Floor and wall tilers who work in occupied houses need a manual tile cutter for large ceramic and porcelain tile. It must work without power or water, since both bring noise, slurry and a long set-up. One person carries it upstairs, sets it on the floor and cuts by scoring the glaze and snapping the tile. Many cuts are repeats: strips of one width, or diagonals. The cutter lives in tile dust, gets wet and rides loose in a van.

We expect to sell 4,000 a year. Tilers already own scoring tools with a 10 mm round shank, and the cutter must accept them.

| Need | Target or limit |
|---|---|
| Length of cut | at least 950 mm |
| Tile thickness | 5 to 12 mm |
| Breaking force, at the edge where the break is started | at least 5 kN |
| Hand force for that | at most 500 N |
| Straightness of the score | within 0.5 mm to either side |
| Repeat widths without measuring again | 70 to 230 mm |
| Diagonal cuts | 45 degrees, against a stop |
| Largest tile | 300 N, lying level within 2 mm |
| Force to move the unloaded cutting head | at most 10 N |
| Packed size, loose accessories taken off | 1,400 x 280 mm |
| Mass | at most 14 kg |
| Scoring tool shank | 10 mm round |
| Factory cost at 4,000 a year | at most €120 |

**Design reasoning**

**What the hand and the tile ask for**

The brief allows 500 N on the grip and wants 5 kN on the tile, so the lever must multiply by at least 10 at its worst position. I aim for 13, which leaves room for friction. A hand at its limit then makes about 6.5 kN there and 7.8 kN on 5 mm tile, while I rate the frame at 5.9 kN.

I give the mechanism room for 15 mm tile, so that a thick batch or a ribbed back still fits. I plan a cut of 1,050 mm. With a 950 mm tile on the bed, the wheel and foot can then hang behind it while it is laid.

Scoring is light work. I take 50 N on the grip, which gives about 490 N at the wheel on 5 mm tile with the scoring tool at its middle height, and a push of 200 N against the fence.

**Two rails over the tile**

The wheel needs a straight guide, and the same guide must hold the lever down while the tile breaks. One round rail of 22 mm would be as stiff as two of 18 mm and lighter, but the carriage could roll about it and the score would wander. Two rails at 71 mm centres stop the roll and leave the score in view between them.

The rails are hardened shaft steel, ground to 17.92 mm and chromed. Together they weigh 4.7 kg. Bars of 20 mm would add 1.2 kg, which uses up most of the mass margin. Bars of 16 mm would lose 36 % of the stiffness.

Ball guides would run more easily, but they cost more and suffer in tile dust. The cost aim settles it: each slider has two oiled bronze bushes, 18 x 24 x 18 mm, with a wiper ring outside each.

**Letting the rails tilt**

At full force the pivot stands about 80 mm from the front socket and pulls the rails up with 5.4 kN, the breaking force less the hand's. By the beam formula Pab(L+b)/6EIL, the near rail ends turn about 4 degrees. A tight metal socket would carry that as bending at its mouth. Each rail end therefore sits in a polyurethane sleeve whose bore flares by 8 degrees, and its end screw pulls on a rubber grommet.

**A bed that does not fold up**

The tile bends over a ridge 3 mm wide and 5 mm high, level with the foam pads beside it. With 5.9 kN at the fence, 97 mm from the end, the bed sees 5.9 x 97 x 1,083 / 1,180 = 525 N m.

A folded channel of 1.2 mm sheet, 192 x 26 mm, has about 11,000 mm⁴ by itself. Even at the brief's 5 kN its lower edges would reach over 900 MPa. A keel under the ridge, with a 2 mm web and a 3 mm flange, raises the section to about 63,000 mm⁴. The flange then sees about 160 MPa at the full 5.9 kN. All of the weldment is S355.

Laser cutting and a press brake need no dedicated tool at 4,000 a year. They ask for one sheet thickness, one bend radius and holes clear of the bends. Tabs on the ridge locate it in slots, and the bed is straightened after welding.

**End supports from one die**

Each support holds two rail sockets, a pocket for the bed's end and two rubber feet. The same A380 die casting serves both ends, so one die makes 8,000 pieces a year, which also serves the cost aim. The casting needs draft, walls of about 2.5 mm and ribs open to the inside. The ribs that carry most of the bed's ledge are 4 mm thick. Only the sockets are milled. The bridge above the arch's opening is the carrying handle.

**Lever, wheel and foot on one pivot**

The middle of the grip is 404 mm from the pivot; at 374 mm, friction would take the hand past 500 N. The foot's hinge lies 26 mm behind the pivot, measured level, when it lands on 5 mm tile, and 31 mm on 15 mm tile. With the hand pressing square to the lever, the ratio is therefore 15.5 to 13.0.

A foot fixed to the lever would be simpler. But the lever stands at about 34 degrees on 5 mm tile and 49 degrees on 12 mm, so a rigid foot would press on one edge. I hinge it. It hangs by its weight, and heels behind the soles set it upright as it lands. For scoring it swings forward to a magnet and clears a 15 mm tile by about 2 mm. Lifting the lever past 48 degrees drives its wings against the sliders and frees it.

The lever is a 14 mm bar of hardened 42CrMo4. At the holder's mouth 490 N x 324 mm gives 590 MPa. A 12 mm bar would see 940 MPa. Its threaded tip clamps the 10 mm scoring stem, so one turn of the grip frees the tool.

The holder and sliders are gravity-cast A356 in the T6 temper, machined at the bores. The foot is an open truss, for which I estimate 370 MPa, still to be tested. A356-T6 yields at about 185 MPa, so the foot is investment-cast 42CrMo4, hardened and tempered.

**Repeat cuts and wide tile**

A die-cast fence crosses the front of the bed, notched so that the wheel reaches the tile's edge. A slotted rule slides in its groove under two bought clamp levers and carries a leg for repeat widths. A triangular stop drops onto the leg with two pegs for 45 degree cuts.

A bed as wide as the tile would break the packed width. Two square aluminium tubes swing out instead and fold along the bed. Each has a foot on the floor at its end, so the thin flank of the bed does not carry the tile's overhang alone.

**Order of assembly**

1. Weld ridge, keel and end plates to the base; straighten, coat, and glue on the pads.
2. Screw on the fence and the arm brackets.
3. Press bushes and wipers into the sliders. Pin the foot to the holder, and join holder and sliders with the pivot pin, still loose.
4. Fit the rear support and the rails, slide the carriage on, then add the front support.
5. Tighten the pivot pin's set screws only now, when the rails have lined up the sliders.
6. Add stem, lever, square, clamps and arms.

**Check against the brief**

- Cut length: met. The carriage travels 1,072 mm, and still over 1,000 mm with the lever low on 5 mm tile, where it meets the rear support sooner.
- Thickness: met, 5 to 15 mm.
- Hand force: to be tested. Pressed square to the lever, 5 kN takes 5,000 / 13.0 = 385 N on 15 mm tile. Pressed straight down, with the lever at 49 degrees on 12 mm tile, it would take about 565 N if nothing gave. But at 5 kN the rails alone let the pivot rise 4.7 mm, by Pa²b²/3EIL. The lever then stands at 39 degrees, with the hinge 27.4 mm behind the pivot, and the hand needs 5,000 x 27.4 / (404 x cos 39°) = 436 N. A friction of 0.15 in the pivot and the foot's hinge adds 0.15 x (4.6 kN x 12.5 mm + 5 kN x 3 mm) = 10.9 N m, or 35 N at the grip, which makes 471 N. With the grip at 374 mm the same sum gives 508 N. Dust can raise the friction, so the force must be measured at the grip before release.
- Breaking force: missed. The supports have the least margin. I estimate 158 MPa at their rib and leg roots at 5.9 kN, with higher peaks in sharp corners, and A380 yields at 160. A first sample must be cycled at full load. Before that, ribs and leg roots must be thickened and rounded until even the peaks stay below yield at 1.5 x 5.9 = 8.9 kN, since a hand can make 7.8 kN, and more as the frame flexes. At 8.9 kN the present roots would see 1.5 x 158 = 237 MPa even without the peaks, so their thicknesses and radii have to be worked out afresh. That adds mass and alters the die.
- Straightness: to be tested. The fits add up to about 0.3 mm to either side.
- Repeat widths: met, 57 to 264 mm.
- Diagonals: met, with the stop on its pegs.
- Largest tile: level met, since the arm pads lie 1 mm below the bed. Carrying 300 N on an uneven floor is to be tested.
- Moving force: to be tested. I estimate 7 N.
- Packed size: met, 1,236 x 247 mm with the arms folded and the rule off, for which both clamps are unscrewed.
- Mass: met as modelled, about 12 kg. The rails and the welded bed make up 9 kg of it. The thicker supports, the rear foot and the latches named below must together stay within the 2 kg left.
- Shank: met, by a 10 mm bore.
- Cost: not costed. The shared support die, plain bushes and folded bed serve it, but parts and labour have to be priced against the €120 before release.
- Van: missed. Nothing locks the carriage or the lever, and friction alone holds the folded arms, so each needs a latch.
- Wet: missed. The rails are chromed and the bed is painted, but the pivot pin is only blackened, the foot's hinge pin only oiled and the shims are bare. These and the other unprotected small steel parts need a finish or a steel that withstands water.

I accept these weak spots, but not the tipping:

- Full force exists only near the ends. At mid-span the rails give 64 N/mm, so about 1 kN or less uses up the lever's travel. A long tile may need pressing at both ends.
- As the frame flexes the ratio rises, so a stubborn tile should be scored again, not forced.
- With the carriage at the rear the grip overhangs the feet, and a hard press there needs a hand on the front. With the lever at 34 degrees, 500 N straight down acts about 260 mm behind the feet and tips with 130 N m, while the cutter's weight holds with only about 60. A firm stand there is missed. As it could tip, a fold-out foot must reach back from the rear support; its length and its hold on the thickened support have to be worked out, it must fold within the packed size, and it adds mass.
- No spring lifts the lever; let go, it sinks.
- With the diagonal stop on, the stem must be set so that the lever scores at no more than 14 degrees, or the parked foot brushes the stop. The stop only rests on its pegs and comes off for carrying.
- In use, only friction holds the arms at their angle.

The model that follows still has the weak supports and steel parts that can rust, and it has no rear foot and no latches. It cannot be released until all four are put right.

design.py (build123d, millimetres) builds the pieces and their assembly, and ends with product, the parts list, where each made piece names the folder of its shop programs. Part 1 of 2:

FILE: design.py
"""Manual twin-rail tile cutter, 1,050 mm cut."""
from math import radians, tan

from build123d import *


DRAFT, CORE_DRAFT, WALL, STOCK = 2, 3, 2.5, 0.4  # die castings: draft outside and inside, wall, machining stock
LOW = (Align.CENTER, Align.CENTER, Align.MIN)
HIGH = (Align.CENTER, Align.CENTER, Align.MAX)

# Base: the front end is at y = 0
SPAN, BASE_W, BASE_H, BASE_Z, SHOULDER = 1180, 192, 26, 33, 5
SHEET, BEND_R = 1.2, 2.5
RIDGE_W, RIDGE_H, RIDGE_R, RIDGE_INSET = 3, 5, 3, 4  # cut from plate, so its crest is flat
TABS, TAB_L, TAB_PLAY = range(20, SPAN, 190), 16, 0.2  # the ridge's tabs stand in slots of the base
STIFFENER_H, STIFFENER_T = 25.5, 2  # a web under the ridge, from end plate to end plate
FLANGE, FLANGE_T = [(8, 10), (18, 70), (18, 130), (8, 600), (11, 1070), (8, SPAN - 10)], 3  # under the whole web: half widths along y, wider near the ends, where the tile is broken
PLATE_T, PLATE_GAP = 5, 0.1  # end plates
PAD_T, PAD_W, PAD_L, PAD_Y, PAD_GAP = 5, 70, 1037, 98, 2

# End supports and rails
RAIL_X, RAIL_Z, RAIL_FIT = 35.5, 101, 0.08
RAIL_D = 18
RAIL_END, RAIL_TAP, RAIL_LEAD = 4, 15, (0.4, 1.5)  # past the base's end; thread; lead-in across and along
RAIL_L = SPAN + 2 * RAIL_END
ARCH = [(100, 25), (88.5, 68.5), (44, 105.5)]  # one flank, from the bottom up
SADDLE_Z, ARCH_DEPTH, CROWN_R, CROWN_Z = 103.5, 34, 340, 10
WINDOW = [(59.5, 41), (62.5, 55), (59, 69), (51, 79), (43, 85), (34, 86.5), (27, 89), (18, 91.5), (0, 92.5)]
SILL_X, SILL_DROP = 51, [(-2, -1.8), (9, 13)]  # the sill falls outward, at its ends and in its middle
BOSS_D, BOSS_L, SKIRT, RIM = 29, 2, 6, 6.5  # the skirt overlaps the base; the rim round the window is thick for 600 kgf
SOCKET_D, SLEEVE_T, SLEEVE_FIT = 21.5, 2, 0.1  # a rail bends 4 degrees at 600 kgf: sleeve and grommet let it tilt in its socket
SLEEVE_FLARE, FLARE_L = 8, 9  # the sleeve's bore opens toward its flange, so that the tilted rail bears deep in the socket
GROMMET_D, GROMMET_HOLE, GROMMET_LIP, FLOOR_T = 12, 8, 1.8, 1.5
SOCKET_DEPTH = SKIRT + RAIL_END + GROMMET_LIP
RECESS_D, RAIL_SEAT, FRAME_SEAT, FRAME_HOLE = 12.4, SOCKET_DEPTH + FLOOR_T, 17, 6
FRAME_SCREWS = [(-72, 24), (72, 24)]
RAIL_AXES = [(-RAIL_X, RAIL_Z), (RAIL_X, RAIL_Z)]
RIB_T, RIB_PITCH, RIB_DRAFT, RIB_NODES, EJECTOR_D = 2.5, 15, 1, [(81, 43.8), (59.8, 86.2)], 6
LEDGE_RIBS = [(24, RIB_T), (48, 4), (FRAME_SCREWS[1][0], 4)]  # place and thickness: the ledge hangs on them
GUSSET, LEG_CORE = ((RAIL_X + 6.5, RAIL_Z - 5), 20), ((64.5, 33), 6)  # middle and diameter: metal between socket and leg, a hole in the leg's root
SOLE_T, SOLE_L, SOLE_W, SOLE_AT = 3, 14, 17, (84, 10)

# Carriage
CARRIAGE_Y = 468
SLIDER_L, SLIDER_W, SLIDER_FACET, HUB_R, HUB_W = 70, 38, 9.5, 22.5, 28
BUSH_D, BUSH_L, WIPER_BORE, WIPER_T = 24, 18, 17.8, 3  # bushes to ISO 2795
PIVOT_D, PIVOT_WALL, PIVOT_L, PIVOT_FORK, PIVOT_SEAT = 25, 4, 85, 20, 8  # the pin's ends reach round the rails, in seats that end past their axes
HUB_GAP, SHIM_D, SHIM_T, SET_SCREW_X, DIMPLE_D = 29.2, 35, 0.5, 15.5, 4.5
RUN, FACE_STOCK = 0.05, 1  # off a shaft, on a cast face
SLIDER_FACE = RAIL_X - HUB_GAP / 2

# Holder, in its own plane: x along the lever, y up the stem
LEVER_ANGLE, NECK_TOP, NECK_W, STEM_X = 22, 64, 24, 36
NECK_L, NECK_END = 80, 2  # the neck runs on under the lever
LUG_W, LUG_R, HINGE, HINGE_D, HINGE_L, HINGE_PLAY = 16, 7.5, (10.5, -30.5), 6, 30, 0.4  # the spring pin swells between the foot's ears, and the lug's hole clears it
STEM_D, STEM_L, STEM_TOP = 10, 84, 24  # the shank of standard scoring tools
FLAT_DEPTH, FLAT_L, NOSE_D, NOSE_L, FORK_W, FORK_DEPTH = 1, 24, 7, 9, 2.1, 7.5
WHEEL_D, WHEEL_W, AXLE_D, AXLE_L, AXLE_Z, AXLE_FIT = 8, 2, 2, 6, 2.5, 0.02
LEVER_D, LEVER_L = 14, 400
THREAD_PITCH, THREAD_Z, TIP_D, TIP_L = 1.5, (2.5, 14.5), 8, 1.5  # M14 x 1.5
RELIEF_D, RELIEF_R, RELIEF_Z = 12, 3, 16.7  # a round groove
PILOT_D, PILOT_L, PILOT_END = LEVER_D - RUN, 23, 47  # behind the thread the lever bears in a reamed mouth
LEVER_X = STEM_X + STEM_D / 2 - FLAT_DEPTH
GRIP_X, GRIP_L, GRIP_BORE_L, CORE_D, GRIP_FIT = 342, 124, 100, 20, 0.03
GRIP = [(0, 11), (14, 12.7), (27, 11.7), (34, 11.6), (47, 13.5), (80, 15.8), (110, 15), (120, 12)]  # length, radius
SKIN_FROM, SKIN_WAVE, SKIN_TO = 22, 6, 116

# Breaker foot, hanging from its hinge
FOOT_T, FOOT_DROP, WING_X, EAR_X, EAR_T, EAR_R = 12, 31.3, 66, 11, 5, 7
WING_TOP = [(WING_X, -23.5), (48, -17.5), (27, -15), (EAR_X, -14)]
NOTCH = [(0, -25.5), (5.5, -29.5)]  # over the score
TRUSS = [[(14, -17.5), (14.5, -26.5), (26.5, -18.3)], [(17.5, -28), (40, -28.5), (30.5, -19)], [(35.5, -19.5), (44.5, -28), (47, -21)], [(50, -25), (61, -30), (63.5, -26.5), (52, -22)]]
FOOT_VEE, FOOT_HEEL, HEEL_T = 2, 5.5, 3  # the wings fall outward by 2 degrees; heels behind them set the foot upright
FOOT_PAD_L, FOOT_PAD_W, FOOT_PAD_T = 42, FOOT_T + FOOT_HEEL, 6  # hard polyurethane
MAGNET_D, MAGNET_T, MAGNET_DROP, MAGNET_BOSS = 6, 3, 19, 11
PARK, SHOULDER_AT = 72, 7  # degrees forward, where the magnet meets its striker, and back, where the foot meets the holder's toe

# Fence, square and mitre stop
FENCE_W, FENCE_Y, FENCE_H, GROOVE_Z, NOTCH_W, CHEEK_H = 202, (25.5, 97), 10, 8, 20, 12
RULE_Y, RULE_W, RULE_T, RULE_ENDS, SETTING = 59, 30, 6, (-39, 361), 222
SLOT_W, SLOT_ENDS, RIM_H, SCALE_L, TICK_W, TICK_DEPTH = 6.6, (-19, 340), 1, 340, 0.35, 0.3
LEG_Y, LEG_H, DECK_W, DECK_H, LEG_NOTCH = (8, 101), 15, 21, 11.5, (15, 39, 2.5)
MITRE_Y, MITRE_W, MITRE_L = 39, 95, 77
PEG_D, PEG_L, PEG_PLAY, PEGS = 8, 10, 0.1, [(-DECK_W / 2, 47), (-DECK_W / 2, 87)]  # the mitre stop drops onto the leg, and lifts off for straight cuts
CLAMP_X, CLAMP_TURN, CLAMP_STUD = 76, (205, -45), 20
FENCE_SCREW_X, DOWEL_D, DOWEL_H, DOWEL_PLAY = 40, 12, 3, 0.1
EASE = 1  # of two locating holes, the second is this much longer

# Arms
ARM_AT, ARM_ANGLE, ARM_Z = (114.5, 353), 31, 22
TUBE, TUBE_WALL, TUBE_R, HEEL, TUBE_END = 18, 1.5, 1.5, 8, 273
BRACKET_T, BRACKET_R, BRACKET_GAP, BRACKET_SCREW_Z = 2, 1.6, TUBE + 0.3, 20.5  # the gap leaves room for the powder
CAP_L, CAP_FOOT_L, PLUG_T, ARM_PAD_FROM, ARM_PAD_T = 8, 23, 2.5, 11, 6
CAP_SPIGOT, PLUG_SPIGOT, SPIGOT_FIT = 14, 4.5, 0.6
BRACKET_REACH = ARM_AT[0] - BASE_W / 2
M5_CLEAR, M6_CLEAR, ARM_HOLE = 5.5, 6.6, 6.2
CLINCH_HOLE = 6.4  # for M5 self-clinching nuts


def slope(degrees):
    return tan(radians(degrees))


def both(points):
    """A half outline, followed by its mirror image on the way back."""
    return [*points, *((-x, y) for x, y in reversed(points) if x)]


def channel(inset):
    """The base's section, filled, inset from its outside."""
    half, cut = BASE_W / 2 - inset, SHOULDER - inset * (1 - slope(22.5))
    top = BASE_Z - inset
    with BuildSketch() as section:
        Polygon(*both([(half, BASE_Z - BASE_H), (half, top - cut), (half - cut, top)]), align=None)
        fillet(section.vertices().sort_by(Axis.Y)[2:], BEND_R + SHEET - inset)
    return section.sketch


BASE_HOLES = [(-FENCE_SCREW_X, RULE_Y, M5_CLEAR), (FENCE_SCREW_X, RULE_Y, M5_CLEAR), (-CLAMP_X, RULE_Y, DOWEL_D + DOWEL_PLAY)]
BASE_SLOTS = [(CLAMP_X, RULE_Y, DOWEL_D + DOWEL_PLAY, EASE, 0), *((0, y, RIDGE_W + TAB_PLAY, TAB_L, 90) for y in TABS)]  # x, y, width, between centres, turn


def make_base():
    with BuildPart() as base:
        with BuildSketch(Plane.XZ):
            add(channel(0))
            add(channel(SHEET), mode=Mode.SUBTRACT)
        extrude(amount=-SPAN)
        for x, y, d in BASE_HOLES:
            with Locations((x, y, BASE_Z)):
                Hole(d / 2)
        with BuildSketch(Plane.XY.offset(BASE_Z)):
            for x, y, width, length, turn in BASE_SLOTS:
                with Locations((x, y)):
                    SlotCenterToCenter(length, width, rotation=turn)
        extrude(amount=-SHEET, mode=Mode.SUBTRACT)
        with Locations(Plane.YZ * Pos(ARM_AT[1], BRACKET_SCREW_Z)):
            Cylinder(CLINCH_HOLE / 2, 2 * BASE_W, mode=Mode.SUBTRACT)
    return base.part


def make_ridge():
    """Lies flat, along x from the base's front end."""
    with BuildPart() as ridge:
        with BuildSketch() as side:
            with Locations((RIDGE_INSET, 0)):
                Rectangle(SPAN - 2 * RIDGE_INSET, RIDGE_H, align=Align.MIN)
            fillet(side.vertices().group_by(Axis.Y)[-1], RIDGE_R)
            with Locations(*[(x, -SHEET / 2) for x in TABS]):
                Rectangle(TAB_L, SHEET)
        extrude(amount=RIDGE_W)
    return ridge.part


def make_stiffener():
    """Lies flat; its lower corners clear the supports' ledges."""
    half = SPAN / 2 - PLATE_T
    with BuildPart() as web:
        with BuildSketch():
            Polygon(*both([(half - 3, 0), (half, 2), (half, STIFFENER_H)]), align=None)
        extrude(amount=STIFFENER_T)
    return web.part


def make_flange():
    with BuildPart() as flange:
        with BuildSketch():
            Polygon(*both(FLANGE), align=None)
        extrude(amount=FLANGE_T)
    return flange.part


def make_end_plate():
    with BuildPart() as plate:
        add(channel(SHEET + PLATE_GAP).face())
        extrude(amount=PLATE_T, dir=(0, 0, 1))
        with Locations(*FRAME_SCREWS):
            Hole(2.5)  # M5
    return plate.part


def pad(width, length, thickness, corner, taper=0):
    with BuildPart() as sheet:
        with BuildSketch():
            RectangleRounded(width, length, corner)
        extrude(amount=thickness, taper=taper)
    return sheet.part


def make_bed_pad():
    return pad(PAD_W, PAD_L, PAD_T, 1)


def make_sole():
    return pad(SOLE_L, SOLE_W, SOLE_T, 2)


def make_foot_pad():
    return pad(FOOT_PAD_L, FOOT_PAD_W, FOOT_PAD_T, 2, 3)


def make_arm_pad():
    return pad(TUBE, TUBE_END + CAP_L - ARM_PAD_FROM, ARM_PAD_T, 4)


def arch(inset):
    """The support's outline."""
    flank, corner = ARCH[0][0], (ARCH[0][0], SOLE_T)
    with BuildSketch() as outline:
        with BuildLine():
            Polyline((0, SOLE_T), corner, ARCH[0])
            ThreePointArc(*ARCH)
            Line(ARCH[2], (RAIL_X, ARCH[2][1] + 1))
            mirror(about=Plane.YZ)
            ThreePointArc((RAIL_X, ARCH[2][1] + 1), (0, SADDLE_Z), (-RAIL_X, ARCH[2][1] + 1))
        make_face()
        fillet(outline.vertices().filter_by(lambda v: v.Y < ARCH[0][1] and abs(v.X) > flank - 1), 5)
        if inset:
            offset(amount=-inset, kind=Kind.INTERSECTION)
    return outline.sketch


def window(grow):
    """The support's opening, flared outward, where the bridge above makes a carrying handle."""
    middle = (BASE_Z + WINDOW[-1][1]) / 2
    with BuildPart() as opening:
        for z, (ends, dip) in zip((0, ARCH_DEPTH + 1), SILL_DROP):
            flare, up = (z - SKIRT) * slope(CORE_DRAFT + 1), 0.8 * grow
            side = [(x * (1 + (grow + flare) / WINDOW[1][0]), middle + (y - middle) * (1 + (up + flare) / (middle - BASE_Z))) for x, y in WINDOW]
            sill = BASE_Z + 0.5 - up
            with BuildSketch(Plane.XY.offset(z)):
                with BuildLine():
                    low = ThreePointArc((-SILL_X, sill - ends), (0, sill - dip), (SILL_X, sill - ends))
                    flank = Spline(low @ 1, *side, tangents=(low % 1, (-1, 0)), tangent_scalars=(1, 1))
                    mirror(flank, about=Plane.YZ)
                make_face()
        loft(ruled=True)
    return opening.part


def crown(inset):
    """The ball of which the support's outer face is a part."""
    return Pos(0, CROWN_Z, ARCH_DEPTH - CROWN_R) * Rot(90, 0, 0) * Solid.make_sphere(CROWN_R - inset)


def post(d, height, draft):
    """A round boss or core pin from z = 0, narrowing by draft."""
    return Solid.make_cone(d / 2, d / 2 - abs(height) * slope(draft), abs(height), Plane.XY if height > 0 else -Plane.XY)


def rib_section(thickness):
    return both([(thickness / 2, 0), (thickness / 2 + ARCH_DEPTH * slope(RIB_DRAFT), ARCH_DEPTH)])


def lattice_cells():
    """The pockets between the ribs on the support's inner face: a lattice above the base, upright ribs behind it."""
    wedge, roof = rib_section(RIB_T), BASE_Z - 4
    with BuildPart() as room:
        with BuildSketch():
            add(arch(WALL))
            with Locations((RIB_T / 2, BASE_Z - BASE_H + 0.2)):
                Rectangle(BASE_W / 2 - 1, RAIL_Z + BOSS_D, align=Align.MIN, mode=Mode.INTERSECT)
        extrude(amount=ARCH_DEPTH, dir=(0, 0, 1), taper=DRAFT)
        add(crown(WALL), mode=Mode.INTERSECT)
        add(window(RIM), mode=Mode.SUBTRACT)
        for at, d in ((RAIL_AXES[1], BOSS_D + 0.6), GUSSET, (FRAME_SCREWS[1], RECESS_D + 3.5), *((node, EJECTOR_D) for node in RIB_NODES)):
            with Locations(at):
                add(post(d, ARCH_DEPTH, -RIB_DRAFT), mode=Mode.SUBTRACT)
        with BuildPart(mode=Mode.SUBTRACT):
            for turn in (-45, 45):
                with BuildSketch(Plane(Pos(*RIB_NODES[0]) * Rot(0, 0, turn) * Rot(90, 0, 0))):
                    with GridLocations(RIB_PITCH, 0, 11, 1):
                        Polygon(*wedge, align=None)
                extrude(amount=BASE_W, both=True)
            with Locations((0, roof)):
                Box(2 * BASE_W, roof, 3 * ARCH_DEPTH, align=(Align.CENTER, Align.MAX, Align.CENTER), mode=Mode.SUBTRACT)
            with Locations((0, RAIL_Z)):
                Box(2 * RAIL_X, 2 * BOSS_D, 3 * ARCH_DEPTH, mode=Mode.SUBTRACT)
            with Locations((0, RAIL_Z, RAIL_SEAT)):  # the narrow pocket in the bridge stays shallow
                Box(2 * RAIL_X, BOSS_D, ARCH_DEPTH, align=LOW)
            with BuildSketch(Plane.YZ):
                with Locations((roof, 0)):
                    Polygon(*wedge, align=None)
            extrude(amount=BASE_W)
            with BuildSketch(Plane.XZ):
                for x, thickness in LEDGE_RIBS:
                    with Locations((x, 0)):
                        Polygon(*rib_section(thickness), align=None)
            extrude(amount=-roof)
    cells = [c for c in room.solids() if c.volume > c.area] + [Pos(LEG_CORE[0]) * post(LEG_CORE[1], FRAME_SEAT + 3, DRAFT)]
    return cells + [c.mirror(Plane.YZ) for c in cells]


def support_cores():
    """What opens to the support's inner face: the base's pocket, whose ledge carries the breaking force, the sockets and the screws' holes."""
    half, roof, notch = BASE_W / 2 + 0.4, BASE_Z + 0.6, WINDOW[0][0] + 0.5
    with BuildPart() as cores:
        with BuildSketch(Plane.XY.offset(SKIRT)):
            Polygon(*both([(half, BASE_Z - BASE_H), (half, roof), (notch, roof), (notch, WINDOW[1][1])]), align=None)
        extrude(amount=-SKIRT, taper=-RIB_DRAFT)
        with Locations(*[(x, y, FRAME_SEAT) for x, y in FRAME_SCREWS]):
            add(post(FRAME_HOLE, SKIRT - FRAME_SEAT, -RIB_DRAFT))
        with BuildPart(mode=Mode.PRIVATE) as socket:  # its floor is dished round the grommet's seat
            r, hole = (SOCKET_D - 3 * STOCK) / 2, GROMMET_HOLE / 2
            with BuildSketch(Plane.XZ):
                Polygon((0, -BOSS_L), (r + RAIL_SEAT * slope(RIB_DRAFT), -BOSS_L), (r, RAIL_SEAT), (r - 1, RAIL_SEAT), (GROMMET_D / 2 + 0.5, SOCKET_DEPTH),
                        (hole, SOCKET_DEPTH), (hole, RAIL_SEAT), (0, RAIL_SEAT), align=None)
            revolve()
        with Locations(*RAIL_AXES):
            add(socket.part)
    return cores.part


def make_support(machined=True):
    """Inner face on z = 0, outer face toward +z."""
    with BuildPart() as support:
        for z in (0, ARCH_DEPTH + 1):
            with BuildSketch(Plane.XY.offset(z)) as outline:
                add(arch(z * slope(DRAFT)))
                with Locations(*[Pos(at) * Rot(0, 0, -90) for at in RAIL_AXES]):
                    Circle(BOSS_D / 2 - z * slope(DRAFT))
                fillet(outline.vertices().filter_by(lambda v: RAIL_Z - 1 < v.Y < RAIL_Z + 8), 6)
        loft(ruled=True)
        add(crown(0), mode=Mode.INTERSECT)
        add(window(0), mode=Mode.SUBTRACT)
        fillet(support.faces().filter_by(GeomType.SPHERE).edges(), 2.5)
        with Locations(*RAIL_AXES):
            add(post(BOSS_D - 0.4, -BOSS_L, DRAFT))
        add(lattice_cells(), mode=Mode.SUBTRACT)
        add(support_cores(), mode=Mode.SUBTRACT)
        for places, seat in ((RAIL_AXES, RAIL_SEAT), (FRAME_SCREWS, FRAME_SEAT)):
            with Locations(*[(x, y, seat) for x, y in places]):
                add(post(RECESS_D, ARCH_DEPTH, -DRAFT), mode=Mode.SUBTRACT)
        front = support.faces().filter_by(GeomType.SPHERE).sort_by(SortBy.AREA)[-1]
        fillet([edge for mouth in front.inner_wires().sort_by(SortBy.LENGTH)[:-1] for edge in mouth.edges()], 0.8)
        if machined:
            with Locations(*[(x, y, SOCKET_DEPTH) for x, y in RAIL_AXES]):
                Cylinder(SOCKET_D / 2, ARCH_DEPTH, align=HIGH, mode=Mode.SUBTRACT)
    return support.part


def sleeve_bore():
    r, length = (RAIL_D - RAIL_FIT) / 2, SLEEVE_T + BOSS_L + SKIRT + RAIL_END
    with BuildPart() as bore:
        with BuildSketch(Plane.XZ):
            Polygon((0, 0), (r + FLARE_L * slope(SLEEVE_FLARE), 0), (r, FLARE_L), (r, length), (0, length), align=None)
        revolve()
    return bore.part


def make_sleeve():
    """Its flange stands on z = 0, and is the carriage's buffer."""
    with BuildPart() as sleeve:
        add(post(BOSS_D - 0.4, SLEEVE_T, DRAFT))
        with Locations((0, 0, SLEEVE_T)):
            Cylinder((SOCKET_D + SLEEVE_FIT) / 2, BOSS_L + SKIRT + RAIL_END, align=LOW)
        chamfer(sleeve.edges().sort_by(Axis.Z)[-1], 0.6)
        add(sleeve_bore(), mode=Mode.SUBTRACT)
    return sleeve.part


def make_grommet():
    """Bought: its groove starts at z = 0."""
    with BuildPart() as grommet:
        with Locations((0, 0, -GROMMET_LIP), (0, 0, FLOOR_T)):
            Cylinder(GROMMET_D / 2, GROMMET_LIP, align=LOW)
        fillet(grommet.edges().filter_by(GeomType.CIRCLE), 0.7)
        Cylinder(GROMMET_HOLE / 2, FLOOR_T, align=LOW)
        Hole(2.5)
    return grommet.part


def rail_side():
    r, (across, along) = (RAIL_D - RAIL_FIT) / 2, RAIL_LEAD
    return [(r - across, 0), (r, along), (r, RAIL_L - along), (r - across, RAIL_L)]


def make_rail():
    with BuildPart() as rail:
        with BuildSketch(Plane.XZ):
            Polygon((0, 0), *rail_side(), (0, RAIL_L), align=None)
        revolve()
        with Locations(Pos(0, 0, RAIL_L), Rot(180, 0, 0)):
            Hole(2.5, RAIL_TAP)  # M5
    return rail.part


def ring(d, bore, length, edge=0):
    with BuildPart() as part:
        Cylinder(d / 2, length, align=LOW)
        Hole(bore / 2)
        if edge:
            chamfer(part.edges().filter_by(GeomType.CIRCLE), edge)
    return part.part


def make_wiper():
    """Bought: its steel case presses into the slider's bore, and its lip lies at z = 0."""
    case, lip = BUSH_D / 2, WIPER_BORE / 2
    with BuildPart() as wiper:
        with BuildSketch(Plane.XZ):
            Polygon((lip, 0), (case, 0), (case, WIPER_T), (case - 2, WIPER_T), (case - 2, 1.2), (lip, 0.3), align=None)
        revolve()
    return wiper.part

def make_slider(machined=True):
    """The rail runs along z; the boss for the pivot pin faces +x."""
    with BuildPart() as slider:
        with BuildSketch() as section:
            Rectangle(SLIDER_W, SLIDER_W)
            chamfer(section.vertices(), SLIDER_FACET)
            fillet(section.vertices(), 3)
        extrude(amount=SLIDER_L / 2, both=True, taper=1)
        face, stock = SLIDER_FACE, 0 if machined else FACE_STOCK
        with BuildSketch(Plane.XZ):
            Polygon((face + 2 * stock, 0), (face + stock, HUB_R), (12, HUB_R - 0.5), (8, SLIDER_W / 2 - 2), (8, 0), align=None)
        revolve(axis=Axis.X)
        with Locations(Pos(0, 0, SLIDER_L / 2) * Rot(180, 0, 0), (0, 0, -SLIDER_L / 2)):
            add(post(BUSH_D - 2 * FACE_STOCK, SLIDER_L / 2, 1.5), mode=Mode.SUBTRACT)
        if machined:
            Hole(BUSH_D / 2)
            with Locations(Plane.YZ.offset(face)):
                Hole(PIVOT_D / 2, face + PIVOT_SEAT)
            with BuildSketch(Plane.XY):  # the drill's point
                Polygon((0, 0), (0, PIVOT_D / 2 - 0.25), (-PIVOT_SEAT - 0.54, PIVOT_D / 2 - 0.25), (-PIVOT_SEAT - 5, 0), align=None)
            revolve(axis=Axis.X, mode=Mode.SUBTRACT)
            with Locations(Pos(SET_SCREW_X, 0) * Rot(90, 0, 0)):
                Cylinder(2.5, HUB_R, align=LOW, mode=Mode.SUBTRACT)  # M5, from below
    return slider.part

def pin_side():
    r, half = (PIVOT_D - RUN) / 2, PIVOT_L / 2
    return [(r - 0.4, -half), (r, 1 - half), (r, half - 1), (r - 0.4, half)]


def make_pivot_pin():
    """Along z; the rails pass its ends along x. One set screw seats in its small hole, and so keeps it clear of them."""
    bore, half = PIVOT_D / 2 - PIVOT_WALL, PIVOT_L / 2
    with BuildPart() as pin:
        with BuildSketch(Plane.XZ):
            Polygon((bore, -half), *pin_side(), (bore, half), align=None)
        revolve()
        with Locations(*[Plane.YZ * Pos(0, s * RAIL_X) for s in (-1, 1)]):
            Hole(PIVOT_FORK / 2)
        with Locations(Pos(0, -PIVOT_D / 2, SET_SCREW_X - RAIL_X) * Rot(90, 0, 0)):
            Hole(DIMPLE_D / 2, PIVOT_D / 2)
    return pin.part


# The foot at its two stops in the holder's plane, and the head of the M4 screw that its magnet meets
PARKED, SHOULDERED = (Pos(*HINGE) * Rot(0, 0, turn - LEVER_ANGLE) for turn in (-PARK, SHOULDER_AT))
STRIKER = PARKED * Pos(-FOOT_T / 2, -MAGNET_DROP) * Rot(0, 90, 0)
STRIKER_HEAD = 8.96


def make_holder(machined=True):
    half = NECK_W / 2
    with BuildPart() as holder:
        with BuildSketch():
            Circle(HUB_R)
        extrude(amount=HUB_W / 2 + (0 if machined else FACE_STOCK), both=True, taper=DRAFT)
        with BuildPart():  # neck
            with BuildSketch():
                Polygon((0, -half), (NECK_L, -half), (NECK_L, NECK_END), (NECK_TOP, half), (0, half), align=None)
            extrude(amount=half, both=True, taper=DRAFT)
            chamfer(edges().filter_by(lambda e: abs(e.center().Z) > half - 0.1 and e.center().X > NECK_TOP), 3)
        with BuildPart():  # spine
            with BuildSketch():
                with BuildLine():
                    back = ThreePointArc((-22, -8), (-14, 20), (11, 21.5))
                    Polyline(back @ 1, (31, 11), (0, -8), back @ 0)
                make_face()
            extrude(amount=8, taper=14)
            mirror(about=Plane.XY)
        with BuildSketch() as lug:  # carries the foot, stops it with its toe, and lengthens the stem's bore
            toe = [(SHOULDERED * Pos(FOOT_T / 2 + x, y)).position for x, y in ((0, -8), (0, -17.5), (6, -17.5))]
            nose = (HINGE[0] - LUG_R, HINGE[1] - LUG_R)
            Polygon((nose[0], -8), nose, *toe, (STEM_X - 7, -27.5), (STEM_X + 9, -27.5), (NECK_TOP, -8), align=None)
            fillet(lug.vertices().filter_by(lambda v: v.Y < -half and not HINGE[0] < v.X < STEM_X - 8), 6)
            fillet(lug.vertices().filter_by(lambda v: v.Y < nose[1] and v.X > HINGE[0]), 1.5)
        extrude(amount=LUG_W / 2, both=True, taper=DRAFT)
        with Locations(Pos(STEM_X, half - 1) * Rot(-90, 0, 0)):
            add([Solid.make_cone(8, 7.6, 2.3), Pos(0, 0, 2.3) * Solid.make_cone(7.6, 3, 0.5)])  # collar round the stem
        with Locations(STRIKER):
            add([Pos(0, 0, -0.2) * post(12, -8, -DRAFT), Pos(0, 0, -0.2) * Solid.make_cone(6, 4, 0.1)])  # the striker's seat
        with Locations(*[turn * Pos(0, 0, -HUB_W / 2 - FACE_STOCK) for turn in (Pos(), Rot(180, 0, 0))]):
            add(post(PIVOT_D - 2 * FACE_STOCK, HUB_W / 2 + FACE_STOCK, DRAFT), mode=Mode.SUBTRACT)
        if machined:
            Hole(PIVOT_D / 2)
            with Locations(HINGE):
                Hole((HINGE_D + HINGE_PLAY) / 2)
            with Locations(Pos(STEM_X, 0) * Rot(90, 0, 0)):
                Hole(STEM_D / 2)
            with Locations(Plane.YZ.offset(NECK_L)):
                Hole(LEVER_D / 2, NECK_L - LEVER_X)
                Hole((LEVER_D - THREAD_PITCH) / 2, NECK_L - LEVER_X + 2.5)
            with Locations(STRIKER):
                CounterSinkHole(2, STRIKER_HEAD / 2, 9.2, 90)  # M4
    return holder.part


def make_stem():
    """Stands on its fork; the clamping flat faces +x."""
    r = (STEM_D - RUN) / 2
    with BuildPart() as stem:
        with BuildSketch(Plane.XZ):
            Polygon((0, 0), (NOSE_D / 2 - 0.5, 0), (NOSE_D / 2, 0.5), (NOSE_D / 2, NOSE_L), (r, NOSE_L + 4), (r, STEM_L - 2), (r - 2, STEM_L), (0, STEM_L), align=None)
        revolve()
        with Locations((STEM_D - FLAT_DEPTH, 0, STEM_L - STEM_TOP)):
            Box(STEM_D, STEM_D, FLAT_L, mode=Mode.SUBTRACT)
        Box(STEM_D, FORK_W, FORK_DEPTH, align=LOW, mode=Mode.SUBTRACT)
        with Locations(Pos(0, 0, AXLE_Z) * Rot(90, 0, 0)):
            Hole((AXLE_D - AXLE_FIT) / 2)
    return stem.part


def make_wheel():
    with BuildPart() as wheel:
        with BuildSketch(Plane.XZ):
            bore, side, rim = AXLE_D / 2 + 0.025, WHEEL_W / 2, WHEEL_D / 2
            Polygon((bore, -side), (rim - 0.7, -side), (rim, 0), (rim - 0.7, side), (bore, side), align=None)
        revolve()
    return wheel.part


def make_lever():
    """From its tip along +z."""
    r, root, pilot = LEVER_D / 2, RELIEF_D / 2, PILOT_D / 2
    with BuildPart() as lever:
        with BuildSketch(Plane.XZ):
            Polygon((0, 0), (TIP_D / 2, 0), (TIP_D / 2, TIP_L), (root, TIP_L), (r, THREAD_Z[0]), (r, RELIEF_Z), (pilot, RELIEF_Z), (pilot, PILOT_END), (r, PILOT_END + 1),
                    (r, LEVER_L - 1), (r - 1, LEVER_L), (0, LEVER_L), align=None)
            with Locations((root + RELIEF_R, RELIEF_Z)):
                Circle(RELIEF_R, mode=Mode.SUBTRACT)
        revolve()
    return lever.part


def grip_body():
    """Along x, from the lever's end of it."""
    with BuildPart() as body:
        with BuildSketch():
            with BuildLine():
                side = Spline(*GRIP)
                TangentArc((GRIP_L, 0), side @ 1, tangent=(0, 1))
                Polyline((GRIP_L, 0), (0, 0), side @ 0)
            make_face()
        revolve(axis=Axis.X)
    return body.part


def skin_zone():
    """Where the soft skin lies round the core."""
    with BuildPart() as zone:
        with BuildSketch(Plane.XY.offset(-20)):
            with BuildLine():
                wave = ThreePointArc((SKIN_FROM - SKIN_WAVE, 20), (SKIN_FROM + SKIN_WAVE, 0), (SKIN_FROM - SKIN_WAVE, -20))
                Polyline(wave @ 1, (SKIN_TO, -20), (SKIN_TO, 20), wave @ 0)
            make_face()
        extrude(amount=20, dir=(0, 0, 1), taper=DRAFT)
        mirror(about=Plane.XY)
        with Locations(Plane.YZ):
            Cylinder(CORE_D / 2, GRIP_L, align=LOW, mode=Mode.SUBTRACT)
    return zone.part


def dimples():
    """Six double rows of dents in the skin."""
    side = Edge.make_spline([Vector(at) for at in GRIP])
    return [Rot(turn + 8 * (-1) ** k, 0, 0) * Pos(side @ (0.36 + 0.03 * k) + (0, 1.5)) * Solid.make_sphere(1.9) for k in range(17) for turn in range(30, 360, 60)]


def make_grip_core(machined=True):
    with BuildPart() as core:
        add(grip_body())
        add(skin_zone(), mode=Mode.SUBTRACT)
        with Locations(Plane.YZ):
            add([post(LEVER_D + 3.5, SKIN_FROM - 1, 1), Pos(0, 0, GRIP_L - 3.5) * post(11.7, 3.5 - GRIP_L, -0.55)], mode=Mode.SUBTRACT)
            if machined:
                add([Solid.make_cylinder((LEVER_D - GRIP_FIT) / 2, GRIP_BORE_L), Pos(0, 0, GRIP_BORE_L) * post(LEVER_D - 0.5, 1, 59)], mode=Mode.SUBTRACT)
    return core.part


def make_grip_skin():
    with BuildPart() as skin:
        add(grip_body())
        add(skin_zone(), mode=Mode.INTERSECT)
        add(dimples(), mode=Mode.SUBTRACT)
    return skin.part


FOOT_SOLE = Pos(EAR_X, -FOOT_DROP) * Rot(0, 0, -FOOT_VEE) * Pos(FOOT_PAD_L / 2, 0, -FOOT_HEEL / 2)  # the middle of one pad's seat


def make_foot(machined=True):
    """The hinge is the x axis; the magnet faces +z."""
    tip = (WING_X, -FOOT_DROP - (WING_X - EAR_X) * slope(FOOT_VEE))
    with BuildPart() as foot:
        with BuildSketch() as wings:
            Polygon(*both([*NOTCH, (EAR_X, -FOOT_DROP), tip, *WING_TOP]), align=None)
            fillet(wings.vertices().filter_by(lambda v: abs(v.X) > 40), 4)
            fillet(wings.vertices().filter_by(lambda v: abs(v.X) < 1), 7)
            with BuildSketch(mode=Mode.SUBTRACT) as windows:
                for cell in TRUSS:
                    Polygon(*cell, align=None)
                with Locations((7, -MAGNET_DROP - 1.5)):
                    Rectangle(3.4, 7)
                fillet(windows.vertices(), 1)
                mirror(about=Plane.YZ)
            with Locations((0, -MAGNET_DROP)):
                Circle(MAGNET_BOSS / 2)
        extrude(amount=FOOT_T / 2, both=True)
        with Locations(FOOT_SOLE):
            Box(FOOT_PAD_L, HEEL_T, FOOT_PAD_W, align=(Align.CENTER, Align.MIN, Align.CENTER))
        with BuildSketch(Plane.YZ.offset(EAR_X)):  # ear
            Circle(EAR_R)
            Rectangle(-WING_TOP[-1][1] + 1, FOOT_T, align=(Align.MAX, Align.CENTER))
        extrude(amount=EAR_T / 2, both=True)
        split(bisect_by=Plane.YZ)
        mirror(about=Plane.YZ)
        fillet(foot.edges().filter_by(Axis.Z).filter_by(lambda e: abs(abs(e.center().X) - EAR_X) < EAR_T and abs(e.center().Y - WING_TOP[-1][1]) < 0.5), 1.5)
        with Locations((0, -MAGNET_DROP, FOOT_T / 2)):
            Hole(MAGNET_D / 2 + 0.1, MAGNET_T)
        if machined:
            with Locations(Plane.YZ):
                Hole(HINGE_D / 2)
    return foot.part


def ticks(marks, y, z):
    """Engraved lines (x, length) that run in from the edge at y."""
    return [Solid.make_box(TICK_W, abs(length) + 1, 1, Plane((x - TICK_W / 2, y + min(length, -1), z - TICK_DEPTH))) for x, length in marks]


def tick_length(k):
    return 5 if k % 10 == 0 else 3.5 if k % 5 == 0 else 2


def ridge_tunnel():
    with BuildPart() as tunnel:
        with BuildSketch(Plane.XZ):
            Polygon(*both([(RIDGE_W / 2 + 1, 0), (RIDGE_W / 2 + 0.5, RIDGE_H + 0.5)]), align=None)
        extrude(amount=FENCE_Y[1] - FENCE_Y[0], both=True)
    return tunnel.part


def make_fence(machined=True):
    """The groove's middle is the x axis; it stands on z = 0."""
    front, back, half = FENCE_Y[0] - RULE_Y, FENCE_Y[1] - RULE_Y, FENCE_W / 2
    screws, clamps = [(-FENCE_SCREW_X, 0), (FENCE_SCREW_X, 0)], [(-CLAMP_X, 0), (CLAMP_X, 0)]
    with BuildPart() as fence:
        with BuildSketch() as plan:
            Polygon(*both([(half, front), (half, back - 8), (half - 14, back), (NOTCH_W / 2, back), (NOTCH_W / 2, RULE_W / 2 + 3)]), align=None)
            fillet(plan.vertices().filter_by(lambda v: v.Y > 0 and abs(v.X) > NOTCH_W), 10)
        extrude(amount=FENCE_H, taper=1)
        fillet(fence.edges().group_by(Axis.Z)[-1].sort_by(Axis.Y)[0], 6)
        with BuildSketch(Plane.YZ):
            Polygon(*both([(RULE_W / 2 + 0.15, GROOVE_Z), (RULE_W / 2 + 0.25, FENCE_H)]), align=None)
        extrude(amount=FENCE_W, both=True, mode=Mode.SUBTRACT)
        with BuildPart(mode=Mode.SUBTRACT):  # hollow underside
            with BuildSketch():
                Polygon((5, front + 4), (half - 5, front + 4), (half - 5, back - 10), (half - 16, back - 3), (13, back - 3), (13, RULE_W / 2), (5, RULE_W / 2), align=None)
                Rectangle(FENCE_W, WALL, mode=Mode.SUBTRACT)
                with Locations(screws[1], clamps[1]):
                    Circle(DOWEL_D / 2, mode=Mode.SUBTRACT)
                    Rectangle(WALL, FENCE_W, mode=Mode.SUBTRACT)
            extrude(amount=GROOVE_Z - WALL, taper=CORE_DRAFT + 1)
            mirror(about=Plane.YZ)
        add(ridge_tunnel(), mode=Mode.SUBTRACT)
        with BuildSketch():  # cheeks beside the base
            with Locations(*[(s * (half - 2), front + 27.5) for s in (-1, 1)]):
                Rectangle(4, 55 - 6)
        extrude(amount=-CHEEK_H, taper=CORE_DRAFT)
        with Locations(*clamps):
            add(post(DOWEL_D, -DOWEL_H, CORE_DRAFT))
        for places, z, d in ((screws, 0, 3.6), (clamps, -DOWEL_H, 4.4)):  # cored leads for the tap drills
            with Locations(*[(x, y, z) for x, y in places]):
                add(post(d, GROOVE_Z - 2 - z, CORE_DRAFT), mode=Mode.SUBTRACT)
        with BuildSketch(Plane.XY.offset(FENCE_H)):  # index arrow
            Polygon(*[(x, y - RULE_W / 2) for x, y in both([(1.2, -10), (1.2, -5), (2.6, -5), (0, -1)])], align=None)
        extrude(amount=0.4)
        add(ticks([(s * k, -tick_length(k)) for k in range(12, 83) for s in (-1, 1)], back, FENCE_H), mode=Mode.SUBTRACT)
        if machined:
            for places, d in ((screws, 5), (clamps, 6)):
                with Locations(*places):
                    Hole(d / 2)
    return fence.part


def leg_notch():
    """Lets the square's leg pass over the fence."""
    y0, y1, height = LEG_NOTCH
    with BuildPart() as notch:
        with BuildSketch(Plane.YZ):
            Polygon((y0 - 0.5, 0), (y1 + 0.5, 0), (y1, height), (y0, height), align=None)
        extrude(amount=-RULE_ENDS[0] + 5, both=True)
    return notch.part


def make_square():
    """The leg's stop face is the scale's zero, x = 0; the slot's middle is the x axis."""
    (left, right), half = RULE_ENDS, RULE_W / 2
    slot_at, slot_l = (sum(SLOT_ENDS) / 2, 0), SLOT_ENDS[1] - SLOT_ENDS[0]
    with BuildPart() as square:
        with BuildSketch() as bar:
            Polygon((left, 2 - half), (left + 25, -half), (right - 22, -half), (right, 4 - half), (right, half - 4), (right - 22, half), (left + 1, half), align=None)
            fillet(bar.vertices().filter_by(lambda v: v.X > right - 1 or v.X < left + 1 and v.Y < 0), 3)
        extrude(amount=RULE_T, taper=DRAFT)
        with BuildSketch(Plane.XY.offset(RULE_T)):
            with Locations(slot_at):
                SlotCenterToCenter(slot_l, SLOT_W + 4.5)
        extrude(amount=RIM_H, taper=25)
        with BuildPart() as leg:
            with BuildSketch() as plan:
                with BuildLine():
                    back = ThreePointArc((left + 13, LEG_Y[1]), (left + 4, 60), (left + 0.7, LEG_Y[0]))
                    Polyline(back @ 1, (0, LEG_Y[0]), (0, LEG_Y[1]), back @ 0)
                make_face()
            extrude(amount=LEG_H, taper=DRAFT)
            fillet(leg.edges().group_by(Axis.Z)[-1].sort_by(Axis.X)[0], 7)
            fillet(leg.edges().group_by(Axis.Z)[-1].sort_by(Axis.Y)[0], 2)
            with BuildSketch(Plane.XY.offset(DECK_H)):
                Rectangle(2 * DECK_W, 4 * LEG_Y[1])
            extrude(amount=LEG_H, taper=-CORE_DRAFT, mode=Mode.SUBTRACT)
        with BuildPart(mode=Mode.SUBTRACT):  # hollow underside
            with BuildSketch():
                add(plan.sketch)
                offset(amount=-3.5)
            extrude(amount=DECK_H - WALL, taper=CORE_DRAFT)
            with BuildSketch():  # bosses for the pegs, tied to the wall
                with Locations(*[(x / 2, y) for x, y in PEGS]):
                    SlotCenterToCenter(DECK_W / 2, PEG_D + 3.5)
            extrude(amount=DECK_H, taper=-CORE_DRAFT, mode=Mode.SUBTRACT)
            with BuildSketch():
                with Locations(*[(slot_at[0] + 12, s * (half - 5.7)) for s in (-1, 1)]):
                    SlotCenterToCenter(slot_l - 35, 6)
            extrude(amount=RULE_T - WALL, taper=CORE_DRAFT + 2)
        add(leg_notch(), mode=Mode.SUBTRACT)
        with BuildSketch():
            with Locations(slot_at):
                SlotCenterToCenter(slot_l, SLOT_W)
        extrude(amount=RULE_T + RIM_H, taper=-CORE_DRAFT, mode=Mode.SUBTRACT)
        with BuildSketch(Plane.XY.offset(DECK_H)):
            with Locations(PEGS[0]):
                Circle((PEG_D + PEG_PLAY) / 2)
            with Locations(PEGS[1]):
                SlotCenterToCenter(EASE, PEG_D + PEG_PLAY, rotation=90)
        extrude(amount=-DECK_H, taper=DRAFT, mode=Mode.SUBTRACT)
        add(ticks([(k, -tick_length(k)) for k in range(1, SCALE_L + 1)], half, RULE_T), mode=Mode.SUBTRACT)
        add(ticks([(2.54 * k, tick_length(k) + 0.5) for k in range(int(SCALE_L / 2.54) + 1)], -half, RULE_T), mode=Mode.SUBTRACT)
    return square.part


def lap_room():
    """What the square's leg takes under the mitre stop."""
    with BuildPart() as room:
        with BuildSketch(Plane.XZ):
            Polygon((0.7, 0), (0.2, DECK_H), (-DECK_W - 5, DECK_H), (-DECK_W - 6, 0), align=None)
        extrude(amount=-MITRE_Y - MITRE_L - 40)
    return room.part


def make_mitre_stop():
    """In the square's coordinates: its lap lies on the leg's deck, its long edge is at 45 degrees."""
    gap, top = 0.2, MITRE_Y + MITRE_L
    with BuildPart() as stop:
        with BuildSketch() as plan:
            Polygon((gap - DECK_W, MITRE_Y), (MITRE_W, MITRE_Y), (MITRE_W - MITRE_L, top), (gap - DECK_W, top), align=None)
            fillet(plan.vertices().filter_by(lambda v: 0 < v.X < MITRE_W - 1), 30)
            fillet(plan.vertices().filter_by(lambda v: v.X < 0 or v.X > MITRE_W - 1), 2)
        extrude(amount=LEG_H, taper=1.5)
        with BuildSketch() as opening:
            with BuildLine():
                bow = ThreePointArc((8, MITRE_Y + 70), (24, MITRE_Y + 22), (76, MITRE_Y + 9))
                ThreePointArc(bow @ 1, (44, MITRE_Y + 43), bow @ 0)
            make_face()
            fillet(opening.vertices(), 5)
        extrude(amount=LEG_H, taper=-CORE_DRAFT, mode=Mode.SUBTRACT)
        fillet(stop.edges().group_by(Axis.Z)[-1], 1)
        add(lap_room(), mode=Mode.SUBTRACT)
        with BuildSketch() as hollow:
            with Locations((WALL + 0.3, MITRE_Y + WALL)):
                Polygon((0, 0), (MITRE_W - 10, 0), (0, MITRE_W - 10), align=None)
            with Locations(bow.arc_center):
                Circle(bow.radius + WALL + 0.5, mode=Mode.SUBTRACT)
            Rectangle(MITRE_W, 2 * (MITRE_Y + 50), mode=Mode.INTERSECT)
            fillet(hollow.vertices(), 1)
            with Locations((5.5, top - 5), (MITRE_W - 15, MITRE_Y + 6)):
                Circle(2.7)
        extrude(amount=LEG_H - WALL, taper=CORE_DRAFT, mode=Mode.SUBTRACT)
        with Locations(*[(x, y, DECK_H) for x, y in PEGS]):
            add(post(PEG_D, -PEG_L, DRAFT))
    return stop.part


def make_clamp():
    """Bought: adjustable clamping lever with a flat handle; it presses on z = 0."""
    with BuildPart() as clamp:
        Cylinder(3, CLAMP_STUD, align=HIGH)
        Cylinder(5, 4, align=LOW)
        with Locations((0, 0, 4)):
            Cylinder(7, 18.5, align=LOW)
        with BuildPart() as handle:
            with BuildSketch(Plane.XZ):
                Polygon((0, 13), (32, 21.5), (35, 20.8), (45, 23), (45, 29), (0, 22), align=None)
            extrude(amount=6, both=True)
            with BuildSketch():
                Polygon((0, -5.5), (45, -3.5), (45, 3.5), (0, 5.5), align=None)
            extrude(amount=30, mode=Mode.INTERSECT)
            fillet(handle.edges(), 0.8)
        with Locations((0, 0, 21)):
            Cylinder(4.5, 5, align=LOW, mode=Mode.SUBTRACT)
            Cylinder(3.5, 3, align=LOW)
        with BuildSketch(Plane.XY.offset(24)):
            RegularPolygon(1.5, 6, major_radius=False)
        extrude(amount=-2, mode=Mode.SUBTRACT)
    return clamp.part


def make_bracket():
    """The arm's bolt is the z axis; the web lies toward -x."""
    with BuildPart() as bracket:
        with BuildSketch(Plane.XZ):
            RectangleRounded(2 * BRACKET_REACH, BRACKET_GAP + 2 * BRACKET_T, BRACKET_R + BRACKET_T)
            RectangleRounded(2 * (BRACKET_REACH - BRACKET_T), BRACKET_GAP, BRACKET_R, mode=Mode.SUBTRACT)
        extrude(amount=TUBE / 2, both=True)
        with BuildSketch():
            with Locations((-BRACKET_REACH, 0)):
                SlotCenterToCenter(2 * BRACKET_REACH, TUBE)
        extrude(amount=TUBE, both=True, mode=Mode.INTERSECT)
        Hole(M6_CLEAR / 2)
        with Locations(Plane.YZ * Pos(0, BRACKET_SCREW_Z - ARM_Z)):
            Hole(M5_CLEAR / 2)
    return bracket.part


def make_arm():
    """Along z from its bolt, which is the y axis."""
    with BuildPart() as arm:
        with BuildSketch(Plane.XY.offset(-HEEL)):
            RectangleRounded(TUBE, TUBE, TUBE_R)
            Rectangle(TUBE - 2 * TUBE_WALL, TUBE - 2 * TUBE_WALL, mode=Mode.SUBTRACT)
        extrude(amount=HEEL + TUBE_END)
        with Locations(Plane.XZ):
            Hole(ARM_HOLE / 2)
    return arm.part


def spigot(length):
    """Presses into the arm's tube, toward -z."""
    side = TUBE - 2 * TUBE_WALL
    with BuildPart() as part:
        with BuildSketch():
            RectangleRounded(side - 0.3, side - 0.3, 2)
        extrude(amount=-length, taper=1)
        with BuildSketch():  # crush ribs
            with GridLocations(7, 7, 2, 2):
                Rectangle(side - 7 + SPIGOT_FIT, 1.2)
                Rectangle(1.2, side - 7 + SPIGOT_FIT)
        extrude(amount=-4)
    return part.part


def make_plug():
    with BuildPart() as plug:
        with BuildSketch():
            RectangleRounded(TUBE - 0.2, TUBE - 0.2, TUBE_R)
        extrude(amount=PLUG_T, taper=1)
        fillet(plug.edges().group_by(Axis.Z)[-1], 1)
        add(spigot(PLUG_SPIGOT))
        with BuildSketch():
            RectangleRounded(11, 11, 1)
        extrude(amount=-PLUG_SPIGOT, taper=-1, mode=Mode.SUBTRACT)
    return plug.part

def make_cap():
    """Closes the tube's end at z = 0; its foot reaches back under the tube, down to the floor."""
    foot_h, foot_l = ARM_Z - TUBE / 2 - 0.3, CAP_FOOT_L - CAP_L
    with BuildPart() as cap:
        with BuildSketch():
            with Locations((0, -ARM_Z)):
                RectangleRounded(TUBE, ARM_Z + TUBE / 2, TUBE_R, align=(Align.CENTER, Align.MIN))
        extrude(amount=CAP_L, taper=1)
        fillet(cap.edges().group_by(Axis.Z)[-1], 1)
        with BuildSketch():
            with Locations((0, foot_h / 2 - ARM_Z)):
                RectangleRounded(TUBE, foot_h, TUBE_R)
        extrude(amount=-foot_l, taper=1)
        add(spigot(CAP_SPIGOT))
        with BuildSketch(Plane.XY.offset(CAP_L - WALL)):  # cored out
            RectangleRounded(10.5, 10.5, 1)
            with Locations((0, WALL + 0.3 - ARM_Z)):
                RectangleRounded(TUBE - 5.5, foot_h - 2, 1, align=(Align.CENTER, Align.MIN))
        extrude(amount=-CAP_FOOT_L, taper=-1, mode=Mode.SUBTRACT)
    return cap.part


def screw(d, length, head_d, head_h, top_d, key=0):
    """Standard screw, bearing on z = 0: a domed or plain head, with a hexagon socket or a cross recess."""
    with BuildPart() as part:
        with BuildSketch(Plane.XZ):
            with BuildLine():
                rim = head_h - min((head_d - top_d) * 0.55, head_h * 0.85)
                side = Polyline((top_d / 2, head_h), (0, head_h), (0, -length), (d / 2 - 0.6, -length), (d / 2, 0.6 - length), (d / 2, 0), (head_d / 2, 0), (head_d / 2, rim))
                SagittaArc(side @ 1, side @ 0, -0.09 * (head_d - top_d))
            make_face()
        revolve()
        with BuildSketch(Plane.XY.offset(head_h)):
            if key:
                RegularPolygon(key / 2, 6, major_radius=False)
            else:
                Rectangle(d, 1.1)
                Rectangle(1.1, d)
        extrude(amount=-0.55 * head_h, mode=Mode.SUBTRACT)
    return part.part

def flush_screw(d, length, head_d, key):
    """Standard set screw or countersunk screw, its top on z = 0."""
    with BuildPart() as part:
        with BuildSketch(Plane.XZ):
            Polygon((0, 0), (0, -length), (d / 2 - 0.6, -length), (d / 2, 0.6 - length), (d / 2, min((d - head_d) / 2, -1)), (head_d / 2, 0), align=None)
        revolve()
        with BuildSketch():
            RegularPolygon(key / 2, 6, major_radius=False)
        extrude(amount=-2, mode=Mode.SUBTRACT)
    return part.part


def make_spring_pin():
    """Bought: hangs from z = 0; its slot faces -y, in the line of the load."""
    with BuildPart() as pin:
        Cylinder(HINGE_D / 2, HINGE_L, align=HIGH)
        chamfer(pin.edges().filter_by(GeomType.CIRCLE), 1.3, 0.6)
        Hole(HINGE_D / 2 - 1.2)
        Box(0.72, HINGE_D, HINGE_L, align=(Align.CENTER, Align.MAX, Align.MAX), mode=Mode.SUBTRACT)
    return pin.part


def make_lock_nut():
    with BuildPart() as nut:
        with BuildSketch():
            RegularPolygon(5, 6, major_radius=False)
        extrude(amount=5.2)
        Cylinder(4.7, 7, align=LOW)
        fillet(nut.edges().sort_by(Axis.Z)[-1], 0.7)
        Hole(3)
    return nut.part


def make_clinch_nut():
    with BuildPart() as nut:
        Cylinder(4.35, 2, align=LOW)
        Cylinder(CLINCH_HOLE / 2, 0.9, align=HIGH)
        Hole(2.5)
    return nut.part


def dowel(d, length):
    with BuildPart() as pin:
        Cylinder(d / 2, length, align=LOW)
        chamfer(pin.edges().filter_by(GeomType.CIRCLE), d / 10 if length > d else 0.15)
    return pin.part


if __name__ == "__main__":
    support, rail, plate, slider, sole, bed_pad, foot_pad = make_support(), make_rail(), make_end_plate(), make_slider(), make_sole(), make_bed_pad(), make_foot_pad()
    bracket, arm, cap, plug, arm_pad, clamp, nut, wiper = make_bracket(), make_arm(), make_cap(), make_plug(), make_arm_pad(), make_clamp(), make_lock_nut(), make_wiper()
    bush, shim, washer = ring(BUSH_D, RAIL_D, BUSH_L, 0.6), ring(SHIM_D, PIVOT_D, SHIM_T), ring(12, 6.4, 1.6)
    frame_screw, rail_screw, short_screw = screw(5, 16, 8.5, 5, 7.7, 4), screw(5, 16, 9.5, 3.7, 5.7), screw(5, 8, 9.5, 2.75, 5, 3)
    arm_bolt, set_screw, clinch_nut, sleeve, grommet = screw(6, 30, 14.5, 2, 12.5, 4), flush_screw(5, 8, 5, 2.5), make_clinch_nut(), make_sleeve(), make_grommet()

    flip, upright, sides = Rot(180, 0, 0), Rot(90, 0, 0), (-1, 1)
    ends = [Pos(0, SKIRT) * upright, Pos(0, SPAN - SKIRT) * Rot(0, 0, 180) * upright]
    sockets = [at * Pos(x, z) for at in ends for x, z in RAIL_AXES]
    keel = Pos(0, 0, BASE_Z - SHEET - STIFFENER_H)
    pivot = Pos(0, CARRIAGE_Y, RAIL_Z)
    sliders = [pivot * Rot(0, 0, turn) * Pos(-RAIL_X, 0) * upright for turn in (0, 180)]
    mouths = [at * turn * Pos(0, 0, -SLIDER_L / 2) for at in sliders for turn in (Pos(), flip)]
    holder = pivot * Rot(LEVER_ANGLE, 0, 0) * Plane.YZ.location
    stem = holder * Pos(STEM_X, STEM_TOP - STEM_L) * Rot(-90, 0, 0)
    axle = stem * Pos(0, 0, AXLE_Z) * upright
    grip = holder * Pos(GRIP_X, 0) * Rot(-90, 0, 0)
    foot = Pos((holder * Pos(*HINGE)).position) * upright
    fence = Pos(0, RULE_Y, BASE_Z)
    square = fence * Pos(-SETTING, 0, GROOVE_Z)
    clamps = [fence * Pos(s * CLAMP_X, 0, GROOVE_Z + RULE_T + RIM_H) for s in sides]
    posts = [Pos(s * ARM_AT[0], ARM_AT[1], ARM_Z) for s in sides]
    arms = [at * Rot(0, 0, 180 - s * ARM_ANGLE) * upright for s, at in zip(sides, posts)]
    flanks = [Pos(s * BASE_W / 2, ARM_AT[1], BRACKET_SCREW_Z) * Rot(0, 90 * s, 0) for s in sides]

    assembly = Compound(children=[
        make_base(),  # Base-1
        Pos(-RIDGE_W / 2, 0, BASE_Z) * Plane.YZ.location * make_ridge(),  # Ridge-1
        keel * Pos(-STIFFENER_T / 2, SPAN / 2) * Plane.YZ.location * make_stiffener(),  # Stiffener-1
        keel * Pos(0, 0, -FLANGE_T) * make_flange(),  # Stiffener flange-1
        *[at * Pos(0, 0, SKIRT - PLATE_T) * plate for at in ends],  # End plate
        *[Pos(s * (PAD_GAP + PAD_W / 2), PAD_Y + PAD_L / 2, BASE_Z) * bed_pad for s in sides],  # Bed pad
        *[at * support for at in ends],  # End support
        *[at * Pos(0, SOLE_T) * Rot(-DRAFT, 0, 0) * Pos(s * SOLE_AT[0], 0, SOLE_AT[1]) * upright * sole for at in ends for s in sides],  # Sole
        *[at * Pos(x, z, FRAME_SEAT) * frame_screw for at in ends for x, z in FRAME_SCREWS],  # Frame screw
        *[at * Pos(0, 0, -BOSS_L - SLEEVE_T) * sleeve for at in sockets],  # Rail sleeve
        *[at * Pos(0, 0, SOCKET_DEPTH) * grommet for at in sockets],  # Grommet
        *[Pos(x, SPAN + RAIL_END, z) * upright * rail for x, z in RAIL_AXES],  # Rail
        *[at * Pos(0, 0, RAIL_SEAT + GROMMET_LIP) * rail_screw for at in sockets],  # Rail screw
        *[at * slider for at in sliders],  # Slider
        *[at * Pos(0, 0, WIPER_T) * bush for at in mouths],  # Bush
        *[at * wiper for at in mouths],  # Wiper
        pivot * Plane.YZ.location * make_pivot_pin(),  # Pivot pin-1
        *[at * Pos(SET_SCREW_X, (RUN - PIVOT_D) / 2 - 8 + sunk) * upright * set_screw for at, sunk in zip(sliders, (0.35, 0))],  # Set screw
        *[holder * turn * Pos(0, 0, HUB_GAP / 2 - SHIM_T) * shim for turn in (flip, Pos())],  # Shim
        holder * make_holder(),  # Holder-1
        holder * STRIKER * flush_screw(4, 8, STRIKER_HEAD, 2.5),  # Striker screw-1
        stem * make_stem(),  # Stem-1
        axle * Pos(0, 0, -AXLE_L / 2) * dowel(AXLE_D, AXLE_L),  # Axle-1
        axle * make_wheel(),  # Scoring wheel-1
        holder * Pos(LEVER_X, 0) * Rot(0, 90, 0) * make_lever(),  # Lever-1
        grip * make_grip_core(),  # Grip core-1
        grip * make_grip_skin(),  # Grip skin-1
        foot * make_foot(),  # Breaker foot-1
        foot * Rot(0, 90, 0) * Pos(0, 0, HINGE_L / 2) * make_spring_pin(),  # Hinge pin-1
        foot * Pos(0, -MAGNET_DROP, FOOT_T / 2 - MAGNET_T) * dowel(MAGNET_D, MAGNET_T),  # Magnet-1
        *[foot * Pos(0, 0, -FOOT_HEEL / 2) * Rot(0, turn, 0) * Pos(0, 0, FOOT_HEEL / 2) * FOOT_SOLE * upright * foot_pad for turn in (180, 0)],  # Breaker pad
        fence * make_fence(),  # Fence-1
        *[fence * Pos(s * FENCE_SCREW_X, 0, -SHEET) * flip * short_screw for s in sides],  # Fence screw
        square * make_square(),  # Square-1
        square * make_mitre_stop(),  # Mitre stop-1
        *[at * washer for at in clamps],  # Clamp washer
        *[at * Pos(0, 0, 1.6) * Rot(0, 0, turn) * clamp for at, turn in zip(clamps, CLAMP_TURN)],  # Clamp lever
